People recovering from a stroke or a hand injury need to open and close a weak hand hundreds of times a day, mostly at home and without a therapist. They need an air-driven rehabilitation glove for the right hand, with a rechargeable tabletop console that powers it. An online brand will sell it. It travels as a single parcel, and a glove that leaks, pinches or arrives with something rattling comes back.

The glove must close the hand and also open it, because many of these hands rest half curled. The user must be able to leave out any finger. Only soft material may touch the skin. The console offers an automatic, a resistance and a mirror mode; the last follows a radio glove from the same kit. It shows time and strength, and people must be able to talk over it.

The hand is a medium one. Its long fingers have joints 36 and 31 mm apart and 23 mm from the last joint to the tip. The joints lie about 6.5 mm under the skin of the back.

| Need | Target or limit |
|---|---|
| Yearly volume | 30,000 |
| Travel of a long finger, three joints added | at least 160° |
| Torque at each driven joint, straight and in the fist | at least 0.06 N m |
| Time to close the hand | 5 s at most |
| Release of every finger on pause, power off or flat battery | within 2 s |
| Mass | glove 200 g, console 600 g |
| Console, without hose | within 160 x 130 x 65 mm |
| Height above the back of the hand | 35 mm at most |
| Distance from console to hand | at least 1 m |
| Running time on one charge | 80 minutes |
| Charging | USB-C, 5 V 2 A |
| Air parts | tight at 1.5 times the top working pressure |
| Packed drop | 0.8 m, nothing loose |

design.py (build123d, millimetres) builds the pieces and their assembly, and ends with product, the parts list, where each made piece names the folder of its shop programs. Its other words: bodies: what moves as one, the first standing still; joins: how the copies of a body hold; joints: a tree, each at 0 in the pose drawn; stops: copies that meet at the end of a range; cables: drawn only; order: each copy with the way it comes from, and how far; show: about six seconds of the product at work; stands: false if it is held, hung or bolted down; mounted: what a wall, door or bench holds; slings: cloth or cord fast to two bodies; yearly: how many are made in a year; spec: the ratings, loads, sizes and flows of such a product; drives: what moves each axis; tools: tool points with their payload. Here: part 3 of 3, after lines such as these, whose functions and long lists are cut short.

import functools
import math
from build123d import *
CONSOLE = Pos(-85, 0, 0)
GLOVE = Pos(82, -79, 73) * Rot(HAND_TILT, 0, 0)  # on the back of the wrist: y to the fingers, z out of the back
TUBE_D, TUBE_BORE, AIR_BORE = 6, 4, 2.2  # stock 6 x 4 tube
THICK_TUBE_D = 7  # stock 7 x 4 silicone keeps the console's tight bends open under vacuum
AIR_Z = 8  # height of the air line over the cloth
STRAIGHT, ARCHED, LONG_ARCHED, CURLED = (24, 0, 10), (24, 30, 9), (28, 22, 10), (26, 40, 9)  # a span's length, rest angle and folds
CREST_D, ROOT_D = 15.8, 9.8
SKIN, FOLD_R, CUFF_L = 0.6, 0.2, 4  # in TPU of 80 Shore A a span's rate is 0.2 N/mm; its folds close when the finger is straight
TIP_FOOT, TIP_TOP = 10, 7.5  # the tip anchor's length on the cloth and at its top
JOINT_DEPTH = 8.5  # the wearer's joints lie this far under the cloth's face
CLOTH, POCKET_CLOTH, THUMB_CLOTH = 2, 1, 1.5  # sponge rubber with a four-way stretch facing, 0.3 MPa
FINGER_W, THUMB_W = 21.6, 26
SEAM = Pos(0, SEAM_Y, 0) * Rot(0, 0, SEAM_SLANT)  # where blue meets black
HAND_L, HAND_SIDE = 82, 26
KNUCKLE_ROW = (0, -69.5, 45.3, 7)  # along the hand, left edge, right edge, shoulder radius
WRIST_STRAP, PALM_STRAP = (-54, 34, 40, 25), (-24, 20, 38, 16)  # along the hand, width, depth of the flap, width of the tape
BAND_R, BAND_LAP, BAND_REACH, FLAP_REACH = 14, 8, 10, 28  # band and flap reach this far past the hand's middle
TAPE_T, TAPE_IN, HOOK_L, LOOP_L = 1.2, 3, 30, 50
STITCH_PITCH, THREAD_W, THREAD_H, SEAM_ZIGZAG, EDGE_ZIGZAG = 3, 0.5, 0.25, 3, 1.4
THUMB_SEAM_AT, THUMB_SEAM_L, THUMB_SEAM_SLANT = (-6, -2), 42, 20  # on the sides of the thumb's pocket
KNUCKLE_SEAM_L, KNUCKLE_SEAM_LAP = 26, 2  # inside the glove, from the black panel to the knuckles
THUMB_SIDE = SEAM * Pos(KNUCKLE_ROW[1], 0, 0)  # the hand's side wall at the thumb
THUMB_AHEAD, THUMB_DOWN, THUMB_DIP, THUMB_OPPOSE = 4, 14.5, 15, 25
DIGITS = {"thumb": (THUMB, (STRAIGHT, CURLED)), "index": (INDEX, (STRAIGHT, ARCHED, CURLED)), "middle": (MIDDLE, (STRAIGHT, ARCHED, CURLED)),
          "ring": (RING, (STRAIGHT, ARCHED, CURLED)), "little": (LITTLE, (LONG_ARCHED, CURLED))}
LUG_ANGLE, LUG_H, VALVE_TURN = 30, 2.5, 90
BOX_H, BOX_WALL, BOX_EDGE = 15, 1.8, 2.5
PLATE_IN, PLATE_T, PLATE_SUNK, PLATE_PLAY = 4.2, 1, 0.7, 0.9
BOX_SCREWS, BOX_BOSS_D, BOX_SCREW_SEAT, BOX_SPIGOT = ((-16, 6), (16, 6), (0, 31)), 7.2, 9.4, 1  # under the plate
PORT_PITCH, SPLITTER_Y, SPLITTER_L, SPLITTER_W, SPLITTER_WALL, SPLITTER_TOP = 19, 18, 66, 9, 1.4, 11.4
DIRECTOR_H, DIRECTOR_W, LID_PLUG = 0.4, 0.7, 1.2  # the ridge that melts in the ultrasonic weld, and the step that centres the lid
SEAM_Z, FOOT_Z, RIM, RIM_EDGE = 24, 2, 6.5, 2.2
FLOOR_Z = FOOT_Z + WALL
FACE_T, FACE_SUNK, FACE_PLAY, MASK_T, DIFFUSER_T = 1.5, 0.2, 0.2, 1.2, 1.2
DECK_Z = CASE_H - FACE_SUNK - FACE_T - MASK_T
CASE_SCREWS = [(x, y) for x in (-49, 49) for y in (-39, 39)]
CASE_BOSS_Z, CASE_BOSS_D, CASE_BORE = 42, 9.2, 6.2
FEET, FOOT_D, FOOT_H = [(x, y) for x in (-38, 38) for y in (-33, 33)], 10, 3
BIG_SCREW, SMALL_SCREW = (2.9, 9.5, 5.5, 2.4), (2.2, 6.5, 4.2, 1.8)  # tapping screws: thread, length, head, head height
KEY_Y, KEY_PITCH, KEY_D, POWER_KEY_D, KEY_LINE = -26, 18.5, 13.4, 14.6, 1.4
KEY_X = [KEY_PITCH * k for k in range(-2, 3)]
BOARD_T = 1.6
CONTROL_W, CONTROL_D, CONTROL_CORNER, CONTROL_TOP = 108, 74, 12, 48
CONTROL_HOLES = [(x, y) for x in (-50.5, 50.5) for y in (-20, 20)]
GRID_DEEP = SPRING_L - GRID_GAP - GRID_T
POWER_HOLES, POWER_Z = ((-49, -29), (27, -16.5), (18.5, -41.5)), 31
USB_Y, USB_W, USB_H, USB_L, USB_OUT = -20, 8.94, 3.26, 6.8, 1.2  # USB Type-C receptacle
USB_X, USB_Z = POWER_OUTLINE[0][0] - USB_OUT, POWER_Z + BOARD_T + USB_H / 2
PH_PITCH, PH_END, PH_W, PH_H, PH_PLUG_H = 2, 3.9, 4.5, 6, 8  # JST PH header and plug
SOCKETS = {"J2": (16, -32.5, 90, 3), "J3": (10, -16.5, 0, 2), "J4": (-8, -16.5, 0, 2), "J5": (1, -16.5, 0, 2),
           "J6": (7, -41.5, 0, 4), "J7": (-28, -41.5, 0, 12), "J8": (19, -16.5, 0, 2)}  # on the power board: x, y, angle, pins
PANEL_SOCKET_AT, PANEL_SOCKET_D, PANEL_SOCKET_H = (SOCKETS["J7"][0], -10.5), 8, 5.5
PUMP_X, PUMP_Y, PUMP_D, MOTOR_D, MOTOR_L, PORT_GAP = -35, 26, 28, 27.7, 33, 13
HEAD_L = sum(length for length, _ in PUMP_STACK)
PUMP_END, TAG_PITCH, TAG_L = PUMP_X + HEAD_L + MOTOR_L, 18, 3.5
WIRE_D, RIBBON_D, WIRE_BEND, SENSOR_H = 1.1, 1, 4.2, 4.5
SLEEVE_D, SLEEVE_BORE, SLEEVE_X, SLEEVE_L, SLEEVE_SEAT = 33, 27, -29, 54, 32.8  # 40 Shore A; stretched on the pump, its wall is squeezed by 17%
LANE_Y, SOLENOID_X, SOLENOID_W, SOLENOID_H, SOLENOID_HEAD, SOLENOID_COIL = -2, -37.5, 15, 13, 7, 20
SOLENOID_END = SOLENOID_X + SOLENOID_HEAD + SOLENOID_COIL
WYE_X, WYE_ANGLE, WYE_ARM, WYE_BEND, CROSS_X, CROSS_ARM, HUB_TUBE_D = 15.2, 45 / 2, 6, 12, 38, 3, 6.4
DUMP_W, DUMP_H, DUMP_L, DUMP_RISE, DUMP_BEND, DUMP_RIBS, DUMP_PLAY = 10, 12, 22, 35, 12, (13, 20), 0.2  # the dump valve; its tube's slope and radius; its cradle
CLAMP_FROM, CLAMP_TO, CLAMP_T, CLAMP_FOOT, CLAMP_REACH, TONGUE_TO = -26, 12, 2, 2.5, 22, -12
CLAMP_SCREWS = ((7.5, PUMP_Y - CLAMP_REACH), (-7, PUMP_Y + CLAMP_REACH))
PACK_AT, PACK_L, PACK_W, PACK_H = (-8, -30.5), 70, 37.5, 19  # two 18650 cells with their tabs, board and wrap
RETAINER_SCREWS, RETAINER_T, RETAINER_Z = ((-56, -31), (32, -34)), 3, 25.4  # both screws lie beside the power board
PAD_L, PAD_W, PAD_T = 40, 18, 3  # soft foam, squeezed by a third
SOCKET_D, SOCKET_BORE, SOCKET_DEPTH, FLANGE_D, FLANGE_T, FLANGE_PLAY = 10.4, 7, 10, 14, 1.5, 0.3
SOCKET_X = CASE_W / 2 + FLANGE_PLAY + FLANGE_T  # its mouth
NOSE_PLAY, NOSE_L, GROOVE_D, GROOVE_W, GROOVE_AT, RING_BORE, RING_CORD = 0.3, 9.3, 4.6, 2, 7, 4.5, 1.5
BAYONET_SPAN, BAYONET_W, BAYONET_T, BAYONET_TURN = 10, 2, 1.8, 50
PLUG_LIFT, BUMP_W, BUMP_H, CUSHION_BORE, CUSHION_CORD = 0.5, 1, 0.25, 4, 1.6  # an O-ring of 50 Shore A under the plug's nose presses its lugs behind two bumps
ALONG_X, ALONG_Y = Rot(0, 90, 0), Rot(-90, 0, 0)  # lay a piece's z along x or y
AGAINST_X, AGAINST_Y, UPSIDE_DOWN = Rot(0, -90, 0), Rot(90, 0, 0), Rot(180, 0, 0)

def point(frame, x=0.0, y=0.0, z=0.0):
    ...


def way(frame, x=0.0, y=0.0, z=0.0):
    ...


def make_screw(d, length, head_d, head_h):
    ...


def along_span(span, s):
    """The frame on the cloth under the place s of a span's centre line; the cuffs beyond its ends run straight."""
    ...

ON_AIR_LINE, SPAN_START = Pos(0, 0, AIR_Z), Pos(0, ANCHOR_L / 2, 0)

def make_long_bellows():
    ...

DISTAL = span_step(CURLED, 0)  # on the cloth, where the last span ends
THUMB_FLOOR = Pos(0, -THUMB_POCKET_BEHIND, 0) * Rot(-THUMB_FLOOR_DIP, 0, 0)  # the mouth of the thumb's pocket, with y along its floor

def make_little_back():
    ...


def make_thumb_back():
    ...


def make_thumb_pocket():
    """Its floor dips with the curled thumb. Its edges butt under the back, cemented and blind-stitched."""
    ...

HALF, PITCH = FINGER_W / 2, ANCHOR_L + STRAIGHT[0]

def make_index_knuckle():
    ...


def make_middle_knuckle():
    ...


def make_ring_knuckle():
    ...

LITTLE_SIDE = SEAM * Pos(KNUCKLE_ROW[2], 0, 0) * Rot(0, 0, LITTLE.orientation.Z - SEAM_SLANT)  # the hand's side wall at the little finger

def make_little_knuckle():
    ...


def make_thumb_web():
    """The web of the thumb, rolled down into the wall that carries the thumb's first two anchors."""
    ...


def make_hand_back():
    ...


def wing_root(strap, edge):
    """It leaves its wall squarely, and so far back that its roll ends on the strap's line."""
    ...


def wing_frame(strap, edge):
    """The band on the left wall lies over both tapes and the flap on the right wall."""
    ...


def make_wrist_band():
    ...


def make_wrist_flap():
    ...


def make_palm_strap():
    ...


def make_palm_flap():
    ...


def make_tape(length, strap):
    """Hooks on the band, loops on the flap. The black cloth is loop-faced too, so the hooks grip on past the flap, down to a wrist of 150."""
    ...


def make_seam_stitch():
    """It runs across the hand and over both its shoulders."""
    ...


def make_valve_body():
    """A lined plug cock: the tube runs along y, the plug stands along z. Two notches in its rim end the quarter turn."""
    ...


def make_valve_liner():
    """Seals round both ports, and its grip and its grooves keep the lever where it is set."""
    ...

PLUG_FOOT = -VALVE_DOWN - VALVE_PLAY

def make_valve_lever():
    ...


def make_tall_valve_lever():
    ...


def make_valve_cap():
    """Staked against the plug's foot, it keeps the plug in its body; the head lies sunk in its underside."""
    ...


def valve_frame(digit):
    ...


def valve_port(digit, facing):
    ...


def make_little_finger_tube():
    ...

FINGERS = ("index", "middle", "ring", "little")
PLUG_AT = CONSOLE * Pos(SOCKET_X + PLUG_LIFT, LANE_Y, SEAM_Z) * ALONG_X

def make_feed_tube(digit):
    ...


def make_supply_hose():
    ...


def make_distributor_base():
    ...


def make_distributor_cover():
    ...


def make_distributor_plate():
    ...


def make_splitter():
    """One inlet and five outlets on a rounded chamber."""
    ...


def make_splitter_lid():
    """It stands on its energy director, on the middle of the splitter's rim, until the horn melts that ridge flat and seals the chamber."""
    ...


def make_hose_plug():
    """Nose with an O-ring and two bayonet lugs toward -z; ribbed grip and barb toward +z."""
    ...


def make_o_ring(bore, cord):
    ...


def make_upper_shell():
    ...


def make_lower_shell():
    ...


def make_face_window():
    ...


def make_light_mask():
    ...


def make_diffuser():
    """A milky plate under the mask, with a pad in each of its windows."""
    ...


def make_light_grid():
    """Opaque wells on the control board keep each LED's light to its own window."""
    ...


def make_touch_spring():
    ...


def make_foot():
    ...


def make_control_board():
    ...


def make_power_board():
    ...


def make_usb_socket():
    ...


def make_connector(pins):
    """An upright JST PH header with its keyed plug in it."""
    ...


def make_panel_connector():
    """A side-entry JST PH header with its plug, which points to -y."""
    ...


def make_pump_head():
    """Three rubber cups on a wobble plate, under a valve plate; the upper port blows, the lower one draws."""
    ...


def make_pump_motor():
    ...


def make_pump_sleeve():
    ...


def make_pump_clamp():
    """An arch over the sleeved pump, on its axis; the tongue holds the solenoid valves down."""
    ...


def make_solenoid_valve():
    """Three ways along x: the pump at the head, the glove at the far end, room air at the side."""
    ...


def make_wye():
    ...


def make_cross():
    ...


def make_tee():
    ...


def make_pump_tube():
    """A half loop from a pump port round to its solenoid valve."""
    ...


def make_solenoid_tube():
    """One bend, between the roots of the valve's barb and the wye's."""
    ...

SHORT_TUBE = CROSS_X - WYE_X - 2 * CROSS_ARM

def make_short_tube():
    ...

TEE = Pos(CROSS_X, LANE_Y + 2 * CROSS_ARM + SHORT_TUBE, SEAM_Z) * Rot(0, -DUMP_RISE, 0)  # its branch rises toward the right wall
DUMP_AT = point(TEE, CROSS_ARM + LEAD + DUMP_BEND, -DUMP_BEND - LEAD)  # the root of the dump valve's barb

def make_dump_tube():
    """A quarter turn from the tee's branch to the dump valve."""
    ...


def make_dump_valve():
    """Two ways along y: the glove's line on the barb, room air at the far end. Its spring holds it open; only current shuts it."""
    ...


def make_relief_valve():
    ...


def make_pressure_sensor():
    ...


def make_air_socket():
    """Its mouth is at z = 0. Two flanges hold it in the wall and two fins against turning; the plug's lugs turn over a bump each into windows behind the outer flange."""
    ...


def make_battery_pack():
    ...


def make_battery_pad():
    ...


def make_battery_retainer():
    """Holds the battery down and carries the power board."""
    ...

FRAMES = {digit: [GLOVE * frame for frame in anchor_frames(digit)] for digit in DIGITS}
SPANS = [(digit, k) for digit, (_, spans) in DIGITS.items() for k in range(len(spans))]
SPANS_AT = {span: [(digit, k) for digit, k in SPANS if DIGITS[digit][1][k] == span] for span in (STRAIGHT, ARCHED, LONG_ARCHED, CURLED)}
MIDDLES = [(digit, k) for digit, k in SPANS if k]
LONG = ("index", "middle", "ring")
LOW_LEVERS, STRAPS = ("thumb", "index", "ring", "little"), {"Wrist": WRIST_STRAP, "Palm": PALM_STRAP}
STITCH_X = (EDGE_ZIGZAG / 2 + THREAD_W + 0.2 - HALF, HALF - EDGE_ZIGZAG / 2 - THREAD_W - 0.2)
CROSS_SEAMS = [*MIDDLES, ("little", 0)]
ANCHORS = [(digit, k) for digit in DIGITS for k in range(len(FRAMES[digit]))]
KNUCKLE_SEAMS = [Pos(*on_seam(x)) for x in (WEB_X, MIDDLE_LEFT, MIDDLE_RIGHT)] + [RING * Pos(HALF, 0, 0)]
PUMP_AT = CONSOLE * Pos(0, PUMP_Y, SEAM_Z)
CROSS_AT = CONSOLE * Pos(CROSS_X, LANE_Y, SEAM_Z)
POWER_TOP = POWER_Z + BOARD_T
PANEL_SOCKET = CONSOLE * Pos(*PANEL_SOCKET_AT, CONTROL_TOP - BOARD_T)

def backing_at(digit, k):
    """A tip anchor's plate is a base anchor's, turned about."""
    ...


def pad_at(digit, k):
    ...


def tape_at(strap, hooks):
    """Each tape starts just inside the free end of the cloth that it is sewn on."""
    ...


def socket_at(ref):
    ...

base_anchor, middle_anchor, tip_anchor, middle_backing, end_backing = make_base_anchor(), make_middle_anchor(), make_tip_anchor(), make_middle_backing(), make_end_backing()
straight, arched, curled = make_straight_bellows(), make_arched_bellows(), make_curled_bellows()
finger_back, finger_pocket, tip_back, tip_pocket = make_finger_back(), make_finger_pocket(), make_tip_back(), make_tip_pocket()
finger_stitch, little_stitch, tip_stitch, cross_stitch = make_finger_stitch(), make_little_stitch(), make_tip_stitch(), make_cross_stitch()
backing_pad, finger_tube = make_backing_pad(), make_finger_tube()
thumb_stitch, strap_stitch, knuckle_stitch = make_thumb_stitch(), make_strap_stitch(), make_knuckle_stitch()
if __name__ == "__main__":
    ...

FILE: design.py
    valve_body, valve_lever, valve_cap, valve_liner = make_valve_body(), make_valve_lever(), make_valve_cap(), make_valve_liner()
    big_screw, small_screw, foot, spring = make_screw(*BIG_SCREW), make_screw(*SMALL_SCREW), make_foot(), make_touch_spring()
    solenoid, pump_tube, solenoid_tube, short_tube, two_pins = make_solenoid_valve(), make_pump_tube(), make_solenoid_tube(), make_short_tube(), make_connector(2)
    assembly = Compound(children=[
        GLOVE * SEAM * make_hand_back(),  # Hand back-1
        GLOVE * SEAM * wing_frame(WRIST_STRAP, 1) * make_wrist_band(),  # Wrist band-1
        GLOVE * SEAM * wing_frame(WRIST_STRAP, 2) * make_wrist_flap(),  # Wrist flap-1
        GLOVE * SEAM * wing_frame(PALM_STRAP, 1) * make_palm_strap(),  # Palm strap-1
        GLOVE * SEAM * wing_frame(PALM_STRAP, 2) * make_palm_flap(),  # Palm flap-1
        tape_at(WRIST_STRAP, hooks=True) * make_tape(HOOK_L, WRIST_STRAP),  # Wrist hook tape-1
        tape_at(WRIST_STRAP, hooks=False) * make_tape(LOOP_L, WRIST_STRAP),  # Wrist loop tape-1
        tape_at(PALM_STRAP, hooks=True) * make_tape(HOOK_L, PALM_STRAP),  # Palm hook tape-1
        tape_at(PALM_STRAP, hooks=False) * make_tape(LOOP_L, PALM_STRAP),  # Palm loop tape-1
        GLOVE * THUMB_SIDE * make_thumb_web(),  # Thumb web-1
        GLOVE * make_index_knuckle(),  # Index knuckle-1
        GLOVE * make_middle_knuckle(),  # Middle knuckle-1
        GLOVE * make_ring_knuckle(),  # Ring knuckle-1
        GLOVE * LITTLE_SIDE * make_little_knuckle(),  # Little knuckle-1
        *[FRAMES[digit][1] * finger_back for digit in LONG],  # Finger back
        FRAMES["little"][0] * make_little_back(),  # Little back-1
        *[FRAMES[digit][-2] * finger_pocket for digit in FINGERS],  # Finger pocket
        *[FRAMES[digit][-2] * tip_back for digit in FINGERS],  # Tip back
        *[FRAMES[digit][-2] * DISTAL * tip_pocket for digit in FINGERS],  # Tip pocket
        FRAMES["thumb"][1] * make_thumb_back(),  # Thumb back-1
        FRAMES["thumb"][1] * THUMB_FLOOR * make_thumb_pocket(),  # Thumb pocket-1
        GLOVE * SEAM * Pos(KNUCKLE_ROW[2], 0, 0) * Rot(0, 0, 90) * make_seam_stitch(),  # Seam stitch-1
        *[GLOVE * seam * Pos(0, -KNUCKLE_SEAM_LAP, -CLOTH) * knuckle_stitch for seam in KNUCKLE_SEAMS],  # Knuckle stitch
        *[FRAMES[digit][1] * Pos(x, 0, 0) * finger_stitch for digit in LONG for x in STITCH_X],  # Finger stitch
        *[FRAMES["little"][0] * Pos(x, 0, 0) * little_stitch for x in STITCH_X],  # Little stitch
        *[FRAMES[digit][k] * Pos(HALF - THREAD_W, 0, THREAD_H - CLOTH) * Rot(0, 0, 90) * cross_stitch for digit, k in CROSS_SEAMS],  # Cross stitch
        *[FRAMES[digit][-2] * Pos(x, 0, 0) * tip_stitch for digit in FINGERS for x in STITCH_X],  # Tip stitch
        *[FRAMES["thumb"][1] * Pos(side * THUMB_W / 2, *THUMB_SEAM_AT) * Rot(-THUMB_SEAM_SLANT, 0, 0) * ALONG_X * thumb_stitch for side in (1, -1)],  # Thumb stitch
        *[GLOVE * SEAM * wing_root(PALM_STRAP, edge) * Pos(side * CLOTH, -PALM_STRAP[1] / 2, BAND_LAP / 2 - HAND_SIDE) * ALONG_X * strap_stitch for edge, side in ((1, -1), (2, 1))],  # Strap stitch
        *[FRAMES[digit][0] * base_anchor for digit in DIGITS],  # Base anchor
        *[FRAMES[digit][k] * middle_anchor for digit, k in MIDDLES],  # Middle anchor
        *[FRAMES[digit][-1] * tip_anchor for digit in DIGITS],  # Tip anchor
        *[FRAMES[digit][k] * middle_backing for digit, k in MIDDLES],  # Middle backing
        *[backing_at(*place) * end_backing for place in ANCHORS if place not in MIDDLES],  # End backing
        *[pad_at(*place) * backing_pad for place in ANCHORS],  # Backing pad
        *[FRAMES[digit][k] * SPAN_START * straight for digit, k in SPANS_AT[STRAIGHT]],  # Straight bellows
        *[FRAMES[digit][k] * SPAN_START * arched for digit, k in SPANS_AT[ARCHED]],  # Arched bellows
        FRAMES["little"][0] * SPAN_START * make_long_bellows(),  # Long bellows-1
        *[FRAMES[digit][k] * SPAN_START * curled for digit, k in SPANS_AT[CURLED]],  # Curled bellows
        *[GLOVE * valve_frame(digit) * valve_body for digit in DIGITS],  # Valve body
        *[GLOVE * valve_frame(digit) * valve_lever for digit in LOW_LEVERS],  # Valve lever
        GLOVE * valve_frame("middle") * make_tall_valve_lever(),  # Tall valve lever-1
        *[GLOVE * valve_frame(digit) * Pos(0, 0, PLUG_FOOT) * valve_cap for digit in DIGITS],  # Valve cap
        *[GLOVE * valve_frame(digit) * valve_liner for digit in DIGITS],  # Valve liner
        *[GLOVE * valve_port(digit, ALONG_Y) * finger_tube for digit in ("thumb", *LONG)],  # Branch tube
        GLOVE * valve_port("little", ALONG_Y) * make_little_finger_tube(),  # Long branch tube-1
        GLOVE * make_feed_tube("thumb"),  # Thumb feed tube-1
        GLOVE * make_feed_tube("index"),  # Index feed tube-1
        GLOVE * make_feed_tube("middle"),  # Middle feed tube-1
        GLOVE * make_feed_tube("ring"),  # Ring feed tube-1
        GLOVE * make_feed_tube("little"),  # Little feed tube-1
        GLOVE * make_distributor_base(),  # Distributor base-1
        GLOVE * make_distributor_cover(),  # Distributor cover-1
        GLOVE * Pos(0, 0, BOX_H - PLATE_SUNK) * make_distributor_plate(),  # Distributor plate-1
        GLOVE * make_splitter(),  # Splitter-1
        GLOVE * Pos(0, SPLITTER_Y, SPLITTER_TOP + DIRECTOR_H) * make_splitter_lid(),  # Splitter lid-1
        *[GLOVE * Pos(x, y, BOX_SCREW_SEAT) * small_screw for x, y in BOX_SCREWS],  # Small screw
        GLOVE * make_supply_hose(),  # Supply hose-1
        PLUG_AT * Rot(0, 0, -BAYONET_TURN) * make_hose_plug(),  # Hose plug-1
        PLUG_AT * Pos(0, 0, -GROOVE_AT) * make_o_ring(RING_BORE, RING_CORD),  # Plug O-ring-1
        PLUG_AT * Pos(0, 0, CUSHION_CORD / 2 - PLUG_LIFT - SOCKET_DEPTH) * make_o_ring(CUSHION_BORE, CUSHION_CORD),  # Socket O-ring-1
        CONSOLE * make_lower_shell(),  # Lower shell-1
        CONSOLE * make_upper_shell(),  # Upper shell-1
        CONSOLE * Pos(0, 0, DECK_Z + MASK_T) * make_face_window(),  # Face window-1
        CONSOLE * Pos(0, 0, DECK_Z) * make_light_mask(),  # Light mask-1
        CONSOLE * Pos(0, 0, DECK_Z - DIFFUSER_T) * make_diffuser(),  # Diffuser-1
        CONSOLE * Pos(0, 0, CONTROL_TOP + GRID_DEEP) * make_light_grid(),  # Light grid-1
        *[CONSOLE * Pos(x, KEY_Y, CONTROL_TOP) * spring for x in KEY_X],  # Touch spring
        CONSOLE * Pos(0, 0, CONTROL_TOP - BOARD_T) * make_control_board(),  # Control board-1
        PANEL_SOCKET * make_panel_connector(),  # Panel connector-1
        *[CONSOLE * Pos(x, y, CONTROL_TOP - BOARD_T) * UPSIDE_DOWN * small_screw for x, y in CONTROL_HOLES],  # Small screw
        CONSOLE * Pos(0, 0, POWER_Z) * make_power_board(),  # Power board-1
        *[CONSOLE * Pos(x, y, POWER_TOP) * small_screw for x, y in POWER_HOLES],  # Small screw
        CONSOLE * Pos(USB_X, USB_Y, USB_Z) * make_usb_socket(),  # Charging socket-1
        socket_at("J2") * make_connector(3),  # Battery connector-1
        *[socket_at(ref) * two_pins for ref in ("J3", "J4", "J5", "J8")],  # Drive connector
        socket_at("J6") * make_connector(4),  # Sensor connector-1
        socket_at("J7") * make_connector(SOCKETS["J7"][3]),  # Ribbon connector-1
        PUMP_AT * Pos(PUMP_X, 0, 0) * ALONG_X * make_pump_head(),  # Pump head-1
        PUMP_AT * Pos(PUMP_X + HEAD_L, 0, 0) * ALONG_X * Rot(0, 0, 90) * make_pump_motor(),  # Pump motor-1
        PUMP_AT * Pos(SLEEVE_X, 0, 0) * ALONG_X * make_pump_sleeve(),  # Pump sleeve-1
        PUMP_AT * make_pump_clamp(),  # Pump clamp-1
        CONSOLE * Pos(SOLENOID_X, LANE_Y, SEAM_Z + SOLENOID_H / 2) * solenoid,  # Pressure solenoid valve-1
        CONSOLE * Pos(SOLENOID_X, LANE_Y, SEAM_Z - SOLENOID_H / 2) * solenoid,  # Vacuum solenoid valve-1
        *[CONSOLE * Pos(0, 0, SEAM_Z + side * PORT_GAP / 2) * pump_tube for side in (1, -1)],  # Pump tube
        *[CONSOLE * Pos(0, LANE_Y, SEAM_Z) * Rot(angle, 0, 0) * solenoid_tube for angle in (0, 180)],  # Solenoid tube
        CONSOLE * Pos(WYE_X, LANE_Y, SEAM_Z) * make_wye(),  # Wye fitting-1
        CROSS_AT * make_cross(),  # Cross fitting-1
        *[CROSS_AT * facing * Pos(0, 0, CROSS_ARM) * short_tube for facing in (AGAINST_X, ALONG_X, ALONG_Y, AGAINST_Y)],  # Short tube
        CONSOLE * TEE * make_tee(),  # Tee fitting-1
        CONSOLE * TEE * ALONG_Y * Pos(0, 0, CROSS_ARM) * short_tube,  # Short tube-5
        CONSOLE * TEE * ALONG_Y * Pos(0, 0, CROSS_ARM + SHORT_TUBE) * make_relief_valve(),  # Relief valve-1
        CONSOLE * TEE * make_dump_tube(),  # Dump tube-1
        CONSOLE * Pos(DUMP_AT) * make_dump_valve(),  # Dump solenoid valve-1
        CROSS_AT * AGAINST_Y * Pos(0, 0, CROSS_ARM + SHORT_TUBE) * make_pressure_sensor(),  # Pressure sensor-1
        CONSOLE * Pos(SOCKET_X, LANE_Y, SEAM_Z) * AGAINST_X * make_air_socket(),  # Air socket-1
        CONSOLE * Pos(*PACK_AT, FLOOR_Z + PACK_H / 2) * make_battery_pack(),  # Battery pack-1
        CONSOLE * Pos(*PACK_AT, RETAINER_Z - PAD_T) * make_battery_pad(),  # Battery pad-1
        CONSOLE * Pos(0, 0, RETAINER_Z) * make_battery_retainer(),  # Battery retainer-1
        *[CONSOLE * Pos(x, y, SEAM_Z + CLAMP_FOOT) * big_screw for x, y in CLAMP_SCREWS],  # Screw
        *[CONSOLE * Pos(x, y, RETAINER_Z + RETAINER_T) * big_screw for x, y in RETAINER_SCREWS],  # Screw
        *[CONSOLE * Pos(x, y, CASE_BOSS_Z - 2) * UPSIDE_DOWN * big_screw for x, y in CASE_SCREWS],  # Screw
        *[CONSOLE * Pos(x, y, FOOT_H) * foot for x, y in FEET],  # Foot
    ])


# ================================================================ Product
BLUE, BLACK_CLOTH, BLACK, WHITE = "#1234b4 fabric on sponge rubber", "#121413 fabric on sponge rubber", "#1c1c1e plastic", "white plastic"


def made(name, material, finish, **more):
    return {name: {"folder": name.lower().replace(" ", "_"), "material": material, "finish": finish, **more}}


def tubing(name, finish="#18181a rubber", material="TPU", sold_as="polyurethane tube 6 x 4", d=TUBE_D):
    return {name: {"bought": f"{sold_as}, cut as the {name.lower()}", "material": material, "finish": finish, "tube": d}}


def unit(name, sold_as, finish, grams, **more):
    return {name: {"bought": sold_as, "finish": finish, "grams": grams, **more}}


PUMP_BAR, RELIEF_BAR, AIR_BAR, PROOF_BAR = 1.2, 1.1, 1, 1.5  # the pump's stall, the relief valve, the top one of the nine levels, and the leak test
PUMP = "diaphragm air pump with 365 motor, 7.4 V 5.2 W, 5 l/min, +120 and -60 kPa, with suppression capacitor"

PIECES = {name: piece for group in (
    *[made(name, "fabric", BLACK_CLOTH) for name in ("Hand back", "Wrist band", "Wrist flap", "Palm flap", "Backing pad")],
    *[made(name, "fabric", BLUE) for name in ("Palm strap", "Thumb web", "Index knuckle", "Middle knuckle", "Ring knuckle", "Little knuckle",
                                              "Finger back", "Little back", "Finger pocket", "Tip back", "Tip pocket", "Thumb back", "Thumb pocket")],
    *[unit(name, f"polyester thread, sewn as the {name.lower()}", "#3f6fd8 fabric", 0.03, material="fabric") for name in
      ("Seam stitch", "Knuckle stitch", "Cross stitch", "Finger stitch", "Little stitch", "Tip stitch", "Thumb stitch")],
    unit("Strap stitch", "polyester thread, sewn as the strap stitch", "#202321 fabric", 0.03, material="fabric"),
    *[{f"{name} {half} tape": {"bought": f"sew-on nylon hook-and-loop tape, {strap[3]} wide", "material": "fabric", "finish": "#121413 fabric"}} for name, strap in STRAPS.items() for half in ("hook", "loop")],
    *[made(name, "ABS", "#2a2b2d plastic") for name in ("Base anchor", "Middle anchor", "Tip anchor")],
    *[made(name, "ABS", BLACK) for name in ("Middle backing", "End backing", "Distributor base", "Distributor cover", "Splitter", "Splitter lid", "Pump clamp", "Battery retainer")],
    *[made(name, "TPU", "#101011 rubber") for name in ("Straight bellows", "Arched bellows", "Long bellows", "Curled bellows")],
    *[made(name, "acetal (POM)", WHITE) for name in ("Valve body", "Valve cap")],
    *[made(name, "acetal (POM)", WHITE, set=True) for name in ("Valve lever", "Tall valve lever")],
    *[made(name, "acetal (POM)", BLACK) for name in ("Hose plug", "Air socket")], made("Valve liner", "rubber NBR", "black rubber"),
    *[tubing(name) for name in ("Branch tube", "Long branch tube", "Supply hose", *[f"{digit.capitalize()} feed tube" for digit in DIGITS])],
    *[tubing(name, "#e4e6e4 rubber", "silicone", f"silicone tube {d} x {TUBE_BORE}, 70 Shore A", d)
      for name, d in (("Pump tube", THICK_TUBE_D), ("Solenoid tube", TUBE_D), ("Short tube", TUBE_D), ("Dump tube", THICK_TUBE_D))],
    made("Upper shell", "ABS", "#2b32a6 plastic"), made("Lower shell", "ABS", "#29292b plastic"),
    made("Distributor plate", "PC", "#0d0d0e plastic"), made("Face window", "PC", "clear"), made("Light mask", "ABS", "#0c0c0d plastic"), made("Diffuser", "PC", WHITE),
    made("Light grid", "ABS", WHITE),
    made("Touch spring", "stainless steel 304", "nickel"), made("Control board", "FR4", "green"), made("Power board", "FR4", "green"),
    made("Pump sleeve", "rubber EPDM", "black rubber"), made("Battery pad", "foam", "dark grey foam"),
    unit("Pump head", PUMP, "#e8e4d4 plastic", 48), unit("Pump motor", PUMP, "zinc steel", 62),
    unit("Pressure solenoid valve", "3-way solenoid air valve 7.4 V 1.2 W, -60 to 150 kPa, normally closed", "zinc steel", 19),
    unit("Vacuum solenoid valve", "3-way solenoid air valve 7.4 V 1.2 W, -60 to 150 kPa, normally open", "zinc steel", 19),
    unit("Dump solenoid valve", "2-way solenoid air valve 7.4 V 0.5 W, -60 to 150 kPa, normally open", "zinc steel", 11),
    unit("Tee fitting", "barbed T for 4 mm bore", WHITE, 0.5, material="PA6"),
    unit("Wye fitting", "barbed Y for 4 mm bore", WHITE, 0.6, material="PA6"), unit("Cross fitting", "barbed cross for 4 mm bore", WHITE, 0.6, material="PA6"),
    unit("Relief valve", f"air relief valve {RELIEF_BAR * 100:.0f} kPa, barbed", "brass", 4), unit("Pressure sensor", "gauge pressure sensor module, -100 to 200 kPa, 5 V, I2C", BLACK, 1.5),
    unit("Battery pack", "lithium-ion battery 2S 18650, 7.4 V 2.4 Ah, with protection board and thermistor", "#2f7fd0 plastic", 98),
    unit("Charging socket", "USB-C receptacle GCT USB4125, 5 V 3 A", "stainless steel", 0.8),
    unit("Battery connector", "JST B3B-PH header with PHR-3 plug", WHITE, 0.3), unit("Drive connector", "JST B2B-PH header with PHR-2 plug", WHITE, 0.2),
    unit("Sensor connector", "JST B4B-PH header with PHR-4 plug", WHITE, 0.4), unit("Ribbon connector", "JST B12B-PH header with PHR-12 plug", WHITE, 1),
    unit("Panel connector", "JST S12B-PH-SM4 header with PHR-12 plug", WHITE, 1.2),
    {"Screw": {"bought": "TAPPING 2.9x9.5"}, "Small screw": {"bought": "TAPPING 2.2x6.5"}, "Foot": {"bought": "FOOT 10x3"},
     "Plug O-ring": {"bought": f"ORING {RING_BORE}x{RING_CORD}", "material": "rubber NBR"},
     "Socket O-ring": {"bought": f"ORING {CUSHION_BORE}x{CUSHION_CORD}", "material": "silicone"}},
) for name, piece in group.items()}


def copies(name, count, first=1):
    return [f"{name}-{k}" for k in range(first, first + count)]


def nth(name, items, item):
    return f"{name}-{list(items).index(item) + 1}"


def anchor_of(digit, k):
    return nth("Middle anchor", MIDDLES, (digit, k)) if (digit, k) in MIDDLES else nth("Tip anchor" if k else "Base anchor", DIGITS, digit)


def backing_of(digit, k):
    return nth("Middle backing", MIDDLES, (digit, k)) if (digit, k) in MIDDLES else f"End backing-{2 * list(DIGITS).index(digit) + 1 + (k > 0)}"


def bellows_of(digit, k):
    span = DIGITS[digit][1][k]
    return nth({STRAIGHT: "Straight", ARCHED: "Arched", LONG_ARCHED: "Long", CURLED: "Curled"}[span] + " bellows", SPANS_AT[span], (digit, k))


def back_of(digit, k):
    """The cloth under a span; before a digit's first span, what that cloth is sewn to."""
    if k < 0:
        return "Little knuckle-1" if digit == "little" else "Hand back-1"
    span = DIGITS[digit][1][k]
    if digit == "thumb":
        return ("Thumb web-1", "Thumb back-1")[k]
    if span == STRAIGHT:
        return f"{digit.capitalize()} knuckle-1"
    return "Little back-1" if span == LONG_ARCHED else nth("Finger back" if span == ARCHED else "Tip back", FINGERS, digit)


def trim_of(digit, k):
    """The pocket and the two rows of stitches under a span."""
    span = DIGITS[digit][1][k]
    if span == STRAIGHT:
        return []
    if digit == "thumb":
        return ["Thumb pocket-1", *copies("Thumb stitch", 2)]
    name = "Tip" if span == CURLED else "Finger"
    return [nth(f"{name} pocket", FINGERS, digit), *(copies("Little stitch", 2) if span == LONG_ARCHED else copies(f"{name} stitch", 2, 2 * FINGERS.index(digit) + 1))]


def pad_of(digit, k):
    return nth("Backing pad", ANCHORS, (digit, k))


def branch_of(digit):
    return "Long branch tube-1" if digit == "little" else nth("Branch tube", DIGITS, digit)


def valve_of(digit):
    handle = nth("Valve lever", LOW_LEVERS, digit) if digit in LOW_LEVERS else "Tall valve lever-1"
    return [handle, *[nth(f"Valve {part}", DIGITS, digit) for part in ("body", "cap", "liner")]]


def xyz(vector):
    return [round(c, 3) for c in vector]


# Ranges count from the rest pose; flexion is positive. Air takes each joint to the end of its range, and a long finger through 190 degrees from straight to the fist.
RANGES = {"thumb": ((-15, 35), (-40, 35)), "little": ((-25, 60), (-40, 40)), **{digit: ((-10, 60), (-30, 45), (-40, 35)) for digit in LONG}}
# A finger's spans share one pressure, so they turn about equally from rest. In the fist the thumb's pad stops on the index finger.
FIST = {"thumb": (5, 5), "little": (43, 38), **{digit: (43, 42, 34) for digit in LONG}}
TWO_FINGERS_HELD = {**FIST, "thumb": (33, 30)}
OPEN = {"thumb": (-10, -30), "little": (-20, -35), **{digit: (-6, -27, -35) for digit in LONG}}
MEAN_BORE, STROKE_SPEED = (CREST_D + ROOT_D) / 2 - SKIN, 45  # the folds' working diameter; degrees a second on 5 l/min
# Peak: the top level on a span at rest, 11.7 N on a lever of 16.5. Rated: what the stretched folds and the cloth leave of it in the fist.
PEAK_TORQUE, RATED_TORQUE = round(AIR_BAR / 10 * math.pi / 4 * MEAN_BORE ** 2 * (AIR_Z + JOINT_DEPTH) / 1000, 2), 0.07


def joint_of(digit, k):
    return f"{digit} {(('MCP', 'IP') if digit == 'thumb' else ('MCP', 'PIP', 'DIP'))[k]}"


def link_of(digit, k):
    """The body that carries a digit's k-th anchor."""
    return "console and hand" if k == 0 else f"{digit} {'distal' if k == len(DIGITS[digit][1]) else ('proximal', 'middle')[k - 1]}"


def pose(angles, digits=DIGITS):
    return {joint_of(digit, k): angles[digit][k] for digit, k in SPANS if digit in digits}


BODIES, JOINTS, DRIVES, SLINGS, STOPS, JOINS = {"console and hand": ["Lower shell-1"]}, [], [], [], [], []
for digit, k in SPANS:
    span, near, far = DIGITS[digit][1][k], link_of(digit, k), link_of(digit, k + 1)
    tube, back, trim = bellows_of(digit, k), back_of(digit, k), trim_of(digit, k)
    hinge = FRAMES[digit][k] * SPAN_START * along_span(span, span[0] / 2) * Pos(0, 0, -JOINT_DEPTH) * Rot(0, THUMB_OPPOSE * ((digit, k) == ("thumb", 0)), 0)
    spanning = trim if digit == "thumb" else [] if span == LONG_ARCHED else trim[1:]  # a finger's pocket hangs under its own phalanx only
    BODIES[near].append(tube)
    BODIES[far] = [anchor_of(digit, k + 1), backing_of(digit, k + 1), pad_of(digit, k + 1), back, *trim]
    # The glove has no pins: the hinge is the wearer's own joint, over which the cloth bends and stretches
    JOINTS.append({"name": joint_of(digit, k), "type": "hinge", "on": near, "moves": far, "at": xyz(hinge.position), "axis": xyz(way(hinge, x=-1)), "range": RANGES[digit][k], "flexes": back})
    DRIVES.append({"joint": joint_of(digit, k), "by": [tube, back], "rated": RATED_TORQUE, "peak": PEAK_TORQUE, "speed": STROKE_SPEED})
    SLINGS += [[copy, near, far] for copy in (tube, *spanning)]
    for end in (k, k + 1):
        JOINS += [[tube, anchor_of(digit, end), "press"], [tube, anchor_of(digit, end), "glue"], [back, anchor_of(digit, end), "glue"]]
    JOINS += [[back, copy, "sew"] for copy in (back_of(digit, k - 1), *trim)] + [[copy, back_of(digit, k - 1), "sew"] for copy in spanning]
for (digit, k), stitch in zip(CROSS_SEAMS, copies("Cross stitch", len(CROSS_SEAMS))):
    BODIES[link_of(digit, k)].append(stitch)
    JOINS += [[stitch, back_of(digit, end), "sew"] for end in (k - 1, k)] + [[back_of(digit, k - 1), back_of(digit, k), "glue"]]
for place in ANCHORS:
    JOINS += [[backing_of(*place), anchor_of(*place), "snap"], [pad_of(*place), backing_of(*place), "glue"]]
JOINS += [[nth("Finger pocket", FINGERS, digit), nth("Tip back", FINGERS, digit), "sew"] for digit in FINGERS]
for digit in DIGITS:
    handle, body, cap, liner = valve_of(digit)
    frame, feed = GLOVE * valve_frame(digit), f"{digit.capitalize()} feed tube-1"
    BODIES[f"{digit} lever"] = [handle, cap]
    JOINTS.append({"name": f"{digit} valve", "type": "hinge", "on": "console and hand", "moves": f"{digit} lever", "at": xyz(frame.position), "axis": xyz(way(frame, z=-1)), "range": [0, VALVE_TURN], "holds_by": [liner, handle]})
    STOPS += [{"joint": f"{digit} valve", "at": angle, "between": [handle, body]} for angle in (0, VALVE_TURN)]
    JOINS += [[handle, cap, "stake"]] + [[a, b, "press"] for a, b in ((liner, body), (branch_of(digit), anchor_of(digit, 0)), (branch_of(digit), body), (feed, body), (feed, "Splitter-1"))]
SOLENOIDS = ["Pressure solenoid valve-1", "Vacuum solenoid valve-1"]
HEADERS = ["Charging socket-1", "Battery connector-1", *copies("Drive connector", 4), "Sensor connector-1", "Ribbon connector-1"]
KNUCKLES = ["Thumb web-1", *[f"{digit.capitalize()} knuckle-1" for digit in FINGERS]]
BANDS = {"Wrist": "Wrist band-1", "Palm": "Palm strap-1"}
JOINS += [
    *[[stitch, cloth, "sew"] for k, stitch in enumerate(copies("Knuckle stitch", 4)) for cloth in ("Hand back-1", *KNUCKLES[k:k + 2])],
    ["Thumb pocket-1", "Thumb back-1", "glue"], *[[copy, "Thumb pocket-1", "sew"] for copy in copies("Thumb stitch", 2)], *[[copy, "Hand back-1", "sew"] for copy in copies("Strap stitch", 2)],
    *[[f"{name} {half} tape-1", cloth, "sew"] for name, band in BANDS.items() for half, cloth in (("hook", band), ("loop", f"{name} flap-1"))],
    *[["Hand back-1", f"{name}-1", "sew"] for name in ("Wrist band", "Wrist flap", "Palm strap", "Palm flap", "Little knuckle", "Seam stitch")],
    ["Little knuckle-1", anchor_of("little", 0), "glue"], ["Distributor base-1", "Hand back-1", "glue"], ["Splitter lid-1", "Splitter-1", "weld"],
    ["Distributor plate-1", "Distributor cover-1", "glue"],
    ["Supply hose-1", "Splitter-1", "press"], ["Supply hose-1", "Hose plug-1", "press"], ["Pump sleeve-1", "Pump head-1", "press"],
    ["Socket O-ring-1", "Air socket-1", "press"],
    *[[tube, other, "press"] for k in (0, 1) for tube, others in ((f"Pump tube-{k + 1}", ("Pump head-1", SOLENOIDS[k])), (f"Solenoid tube-{k + 1}", (SOLENOIDS[k], "Wye fitting-1"))) for other in others],
    *[[tube, other, "press"] for tube, end in zip(copies("Short tube", 4), ("Wye fitting-1", "Air socket-1", "Tee fitting-1", "Pressure sensor-1")) for other in ("Cross fitting-1", end)],
    *[[tube, other, "press"] for tube, end in (("Short tube-5", "Relief valve-1"), ("Dump tube-1", "Dump solenoid valve-1")) for other in ("Tee fitting-1", end)],
    ["Light mask-1", "Upper shell-1", "glue"], ["Face window-1", "Light mask-1", "glue"], ["Diffuser-1", "Light mask-1", "glue"],
    ["Light grid-1", "Control board-1", "glue"], ["Battery pad-1", "Battery retainer-1", "glue"],
    *[[copy, "Control board-1", "solder"] for copy in ("Panel connector-1", *copies("Touch spring", 5))], *[[copy, "Power board-1", "solder"] for copy in HEADERS],
    *[[foot, "Lower shell-1", "glue"] for foot in copies("Foot", 4)],
]


def put(names, frame=CONSOLE, x=0, y=0, z=0, travel=30):
    return {"put": [names] if isinstance(names, str) else list(names), "from": xyz(way(frame, x, y, z).normalized()), "travel": travel}


def group(name, first, *steps):
    return {"group": name, "steps": [{"put": [first] if isinstance(first, str) else first}, *steps]}


def sewn(name):
    return {"put": [name], "in_place": "threaded"}


def backing_steps(digit, k):
    """A padded plate is slid into the sewn glove on a finger-shaped anvil, and its hooks are pressed up through the cloth into the anchor."""
    name, frame, spans = f"{digit} plate {k}", FRAMES[digit][k], DIGITS[digit][1]
    if k == len(spans):
        moves = ((0, 0, -7), (0, -12, -1), (0, -10, -6), (0, -4, -30))
    else:
        moves = ((0, 0, -8), (0, -22, -2), (0, 0, -20)) if k == len(spans) - 1 else ((0, 0, -12),)
    return [group(name, backing_of(digit, k), put(pad_of(digit, k), frame, z=-1, travel=12)), {"put": [f"@{name}"], "path": [xyz(way(frame, *move)) for move in moves]}]


def chain_steps(digit):
    """A chain grows from its base anchor to its tip, and is laid on the finished cloth; its plates follow from the tip back."""
    frames, steps = FRAMES[digit], []
    for k in range(len(frames) - 1):
        steps += [put(bellows_of(digit, k), frames[k], y=1), put(anchor_of(digit, k + 1), frames[k + 1], y=1)]
    return [group(f"{digit} chain", anchor_of(digit, 0), *steps), put(f"@{digit} chain", frames[-2], z=1),
            *[step for k in reversed(range(len(frames))) for step in backing_steps(digit, k)]]


def valve_steps(digit):
    handle, body, cap, liner = valve_of(digit)
    frame = FRAMES[digit][0]
    return group(f"{digit} valve", body, put(liner, frame, z=1), put(handle, frame, z=1), put(cap, frame, z=-1), put(branch_of(digit), frame, y=1))


# All seams are sewn on bare cloth, before any stiff part goes in
GLOVE_STEPS = [
    put("Little knuckle-1", GLOVE, y=1), *[put(back_of(digit, k), FRAMES[digit][k], y=1) for digit, k in SPANS], sewn("Seam stitch-1"),
    *[sewn(stitch) for stitch in (*copies("Knuckle stitch", 4), *copies("Cross stitch", len(CROSS_SEAMS)))],
    *[put(trim_of(digit, k)[0], FRAMES[digit][k + (digit != "thumb")], z=-1) for digit, k in SPANS if trim_of(digit, k)],
    *[sewn(stitch) for digit, k in SPANS for stitch in trim_of(digit, k)[1:]],
    *[put(names, GLOVE, z=-1) for name, band in BANDS.items() for names in (f"{name} flap-1", (f"{name} hook tape-1", f"{name} loop tape-1"), band)],
    *[sewn(stitch) for stitch in copies("Strap stitch", 2)],
    *[step for digit in DIGITS for step in chain_steps(digit)],
    *[step for digit in DIGITS for step in (valve_steps(digit), put(f"@{digit} valve", FRAMES[digit][0], y=-1))],
    group("distributor", "Splitter-1", put("Splitter lid-1", GLOVE, z=1), *[put(f"{digit.capitalize()} feed tube-1", GLOVE, y=1) for digit in FINGERS],
          put("Thumb feed tube-1", GLOVE, y=-1), put("Supply hose-1", GLOVE, y=-1),
          put("Distributor base-1", GLOVE, z=-1), put("Distributor cover-1", GLOVE, z=1), put(copies("Small screw", 3), GLOVE, z=1), put("Distributor plate-1", GLOVE, z=1)),
    put("@distributor", GLOVE, y=-1, travel=60),
]
ORDER = [
    {"put": ["Lower shell-1"]},
    group("air set", ["Pump head-1", "Pump motor-1"], put("Pump sleeve-1", x=1, travel=70),
          group("valve set", "Cross fitting-1", put("Short tube-1", x=-1), put("Short tube-2", x=1), put("Short tube-3", y=1), put("Short tube-4", y=-1),
                put("Tee fitting-1", y=1), put("Short tube-5", y=1), put("Relief valve-1", y=1), put("Dump tube-1", TEE, x=1), put("Dump solenoid valve-1", y=-1),
                put("Pressure sensor-1", y=-1), put("Air socket-1", x=1), put("Socket O-ring-1", x=1), put("Wye fitting-1", x=-1),
                put("Solenoid tube-1", x=-1), put("Solenoid tube-2", x=-1), put(SOLENOIDS[0], x=-1), put(SOLENOIDS[1], x=-1)),
          put("@valve set", y=-1), put(copies("Pump tube", 2), x=-1)),
    put("@air set", z=1, travel=50), put("Pump clamp-1", z=1), put(copies("Screw", 2), z=1), put("Battery pack-1", z=1, travel=40),
    group("retainer", "Battery retainer-1", put("Battery pad-1", z=-1)), put("@retainer", z=1), put(copies("Screw", 2, 3), z=1),
    group("power board", "Power board-1", put(HEADERS, z=1)), put("@power board", z=1), put(copies("Small screw", 3, 8), z=1),
    group("lid", "Upper shell-1", put("Light mask-1", z=1), put("Face window-1", z=1), put("Diffuser-1", z=-1, travel=40),
          group("control board", "Control board-1", put(copies("Touch spring", 5), z=1), put("Panel connector-1", z=-1), put("Light grid-1", z=1)),
          put("@control board", z=-1, travel=40), put(copies("Small screw", 4, 4), z=-1, travel=40)),
    put("@lid", z=1, travel=40), put(copies("Screw", 4, 5), z=-1, travel=55), put(copies("Foot", 4), z=-1),
    group("plug", "Hose plug-1", put("Plug O-ring-1", x=-1)), {**put("@plug", x=1), "turn": {"at": xyz(PLUG_AT.position), "axis": [1, 0, 0], "angle": BAYONET_TURN}},
    group("glove", "Hand back-1", *GLOVE_STEPS), put("@glove", x=1),
]


def wire(colour, start, leaves, *via, into, d=WIRE_D):
    """A lead inside the console, from a terminal to a plug's pin; into is that pin's frame, with z along the lead."""
    places = [[xyz(point(CONSOLE, *start)), list(leaves)], *[[xyz(point(CONSOLE, *at)), xyz(Vector(along).normalized())] for at, along in via], [xyz(into.position), xyz(way(into, z=-1))]]
    return {"d": d, "finish": f"{colour} plastic", "through": [["console and hand", *place] for place in places]}


def pin_of(ref, k):
    return socket_at(ref) * Pos((k - (SOCKETS[ref][3] - 1) / 2) * PH_PITCH, 0, PH_PLUG_H)


def over(ref, k, dx, dy, rise=0.0):
    """The crown of a lead's last bend, which comes in level along (dx, dy) and turns down into its plug."""
    along = Vector(dx, dy, 0).normalized()
    return tuple((CONSOLE.inverse() * pin_of(ref, k)).position + (Vector(0, 0, 1) - along) * (WIRE_BEND + rise)), tuple(along)


UP, DOWN, LEFT, RIGHT, FRONT, BACK = (0, 0, 1), (0, 0, -1), (-1, 0, 0), (1, 0, 0), (0, -1, 0), (0, 1, 0)
PACK_END, PACK_Z, TAG_X, SENSOR_Y = PACK_AT[0] + PACK_L / 2, FLOOR_Z + PACK_H / 2, PUMP_END + TAG_L, LANE_Y - CROSS_ARM - SHORT_TUBE - SENSOR_H
CROWN_Z, RIBBON_Z = POWER_TOP + PH_PLUG_H + WIRE_BEND, CONTROL_TOP - BOARD_T - PANEL_SOCKET_H / 2
RIBBON_BEND, LOOP_TOP, LOOP_FOOT = 3.1, 49, 28.5


def ribbon_loop(x):
    """The ribbon hangs in a loop behind the front wall, so that the lid can be stood beside the console while it is plugged in."""
    plug_y, plug_z, r = SOCKETS["J7"][1], POWER_TOP + PH_PLUG_H, RIBBON_BEND
    return [((x, y, z), along) for y, z, along in (
        (plug_y + 2 * r, RIBBON_Z, FRONT), (plug_y - 2 * r, LOOP_TOP, FRONT), (plug_y - 4 * r, LOOP_TOP - 2 * r, DOWN), (plug_y - 4 * r, LOOP_FOOT, DOWN),
        (plug_y - 3 * r, LOOP_FOOT - r, BACK), (plug_y - 2 * r, LOOP_FOOT, UP), (plug_y - 2 * r, plug_z, UP), (plug_y - r, plug_z + r, BACK))]


CABLES = [
    *[wire(colour, (PACK_END, y, PACK_Z), RIGHT, ((PACK_END + 6, y, PACK_Z + 6), UP), ((PACK_END + 6, y, CROWN_Z - 8), UP), over("J2", k, -1, -0.3), into=pin_of("J2", k))
      for k, (colour, y) in enumerate((("red", -20.5), ("yellow", -18.5), ("black", -16.5)))],
    wire("red", (TAG_X, PUMP_Y, SEAM_Z + TAG_PITCH / 2), RIGHT, ((TAG_X + 6, PUMP_Y - 6, CROWN_Z - 8), (0, -1, 0.5)), ((24, 4, CROWN_Z), (-1, -0.6, 0)), over("J3", 0, -0.4, -1), into=pin_of("J3", 0)),
    wire("black", (TAG_X, PUMP_Y, SEAM_Z - TAG_PITCH / 2), RIGHT, ((TAG_X + 11, PUMP_Y - 9, SEAM_Z - 7), FRONT), ((TAG_X + 12, 10, SEAM_Z + 2), UP), ((TAG_X + 5, 8, CROWN_Z - 6), (-1, -0.3, 0.4)),
         ((25, 2, CROWN_Z), (-1, -0.6, 0)), over("J3", 1, -0.4, -1), into=pin_of("J3", 1)),
    *[wire(colour, (DUMP_AT.X - DUMP_W / 2, DUMP_AT.Y - 8 - 2 * k, DUMP_AT.Z + 3), LEFT, ((30, -8 - 2 * k, CROWN_Z - 1), (-1, -0.2, 0.15)), over("J8", k, -1, -0.8), into=pin_of("J8", k))
      for k, colour in enumerate(("red", "black"))],
    *[wire(colour, (SOLENOID_END, LANE_Y + 5 - 2 * k, SEAM_Z + SOLENOID_H - 2), RIGHT, ((SOLENOID_END + 6.5 - 2 * k, LANE_Y + 2 - k, CROWN_Z - 3.5), (0, -1, 1)), over("J4", 1 - k, -0.2, -1), into=pin_of("J4", 1 - k))
      for k, colour in enumerate(("black", "red"))],
    *[wire(colour, (SOLENOID_END, LANE_Y - 5, SEAM_Z - 4 - 2 * k), RIGHT, ((SOCKETS["J5"][0] + 2 * k - 1, LANE_Y - 6.5, SEAM_Z + 5), UP), over("J5", k, 0, -1), into=pin_of("J5", k))
      for k, colour in enumerate(("red", "black"))],
    *[wire(colour, (CROSS_X - 3 + 2 * k, SENSOR_Y, SEAM_Z + 5.5), FRONT, ((CROSS_X - 4 + 2 * k, SENSOR_Y - 7 - k, SEAM_Z + 12), (-0.3, -0.4, 1)), over("J6", 3 - k, -1, -0.1, 1.2 * k), into=pin_of("J6", 3 - k), d=RIBBON_D)
      for k, colour in enumerate(("black", "blue", "white", "red"))],
    *[wire("grey", (x, PANEL_SOCKET_AT[1] - PANEL_SOCKET_D / 2 - 1, RIBBON_Z), FRONT, *ribbon_loop(x), into=pin_of("J7", k), d=RIBBON_D)
      for k in range(SOCKETS["J7"][3]) for x in [PANEL_SOCKET_AT[0] + (k - (SOCKETS["J7"][3] - 1) / 2) * PH_PITCH]],
]

product = {
    "name": "Pneumatic hand rehabilitation glove with console", "yearly": 30000,
    "pieces": PIECES, "bodies": BODIES, "joins": JOINS, "joints": JOINTS, "drives": DRIVES, "stops": STOPS, "slings": SLINGS, "order": ORDER,
    # Rails. VBUS: 5 V 2 A from the USB-C socket J1 to the boost charger. VBAT: 7.4 V (6 to 8.4), 1.4 A at most, from the battery through
    # J2 (plus, thermistor, minus) and a 2 A fuse. STANDBY: 5 V, 0.07 mA, for the power key's own latching chip; nothing else draws when it is off.
    # VDRIVE: VBAT behind the high-side MOSFET Q4, which that chip alone switches. +5V: 0.15 A from VDRIVE through the regulator on the power board.
    # Pump motor, 0.7 A: VDRIVE and MOSFET Q1, two leads to J3. Pressure and vacuum solenoid valves, 0.16 A each to pull in, then pulsed down to
    # 0.08 A (0.3 W) to hold: VDRIVE, Q2 and Q3, two leads each to J4 and J5. Dump solenoid valve, 0.07 A, held shut while the glove works:
    # VDRIVE and Q6, two leads to J8. Pressure sensor: +5V and I2C, four leads to J6.
    # Keys, display and controller: the twelve-way ribbon to J7. The start key pauses and drops the dump valve; the power key cuts all drives whatever
    # the controller does. Without current the dump valve stands open, so pressure and vacuum alike leave the glove within a second.
    "cables": CABLES,
    # No payload is rated: each chain moves one finger, about 30 g at its tip.
    "tools": [{"on": anchor_of(digit, len(FRAMES[digit]) - 1), "at": xyz(FRAMES[digit][-1].position), "payload_kg": 0.03} for digit in DIGITS],
    "show": [{"light": True, "move": pose(OPEN), "seconds": 1}, {"move": pose(FIST), "seconds": 1.7}, {"move": pose(OPEN), "seconds": 1.7},
             {"move": {f"{digit} valve": VALVE_TURN for digit in ("index", "middle")}, "seconds": 0.6},
             {"move": pose(TWO_FINGERS_HELD, ("thumb", "ring", "little")), "seconds": 1.6}, {"move": pose(OPEN), "seconds": 1.6}],
    "stands": False, "mounted": ["Hand back-1", *copies("Foot", 4)],  # the wearer's hand carries the glove, and the console stands loose on its feet
    "spec": {"grams": 505 + 173, "volts": 7.4, "watts": 8.8, "run_hours": 80 / 60,
             "loads": [{"in": copy, "bar": PROOF_BAR} for copy in ("Splitter-1", "Straight bellows-1")],
             "flows": [{"of": "air", "bar": PUMP_BAR, "in": xyz(point(PUMP_AT, PUMP_X + 1, 0, PORT_GAP / 2)), "out": xyz(point(FRAMES[digit][-1], 0, -TIP_TOP / 2, AIR_Z)),
                        "open": {f"{digit} valve": 0}, "shut": {f"{digit} valve": VALVE_TURN}, "bore": 2} for digit in DIGITS]},
}
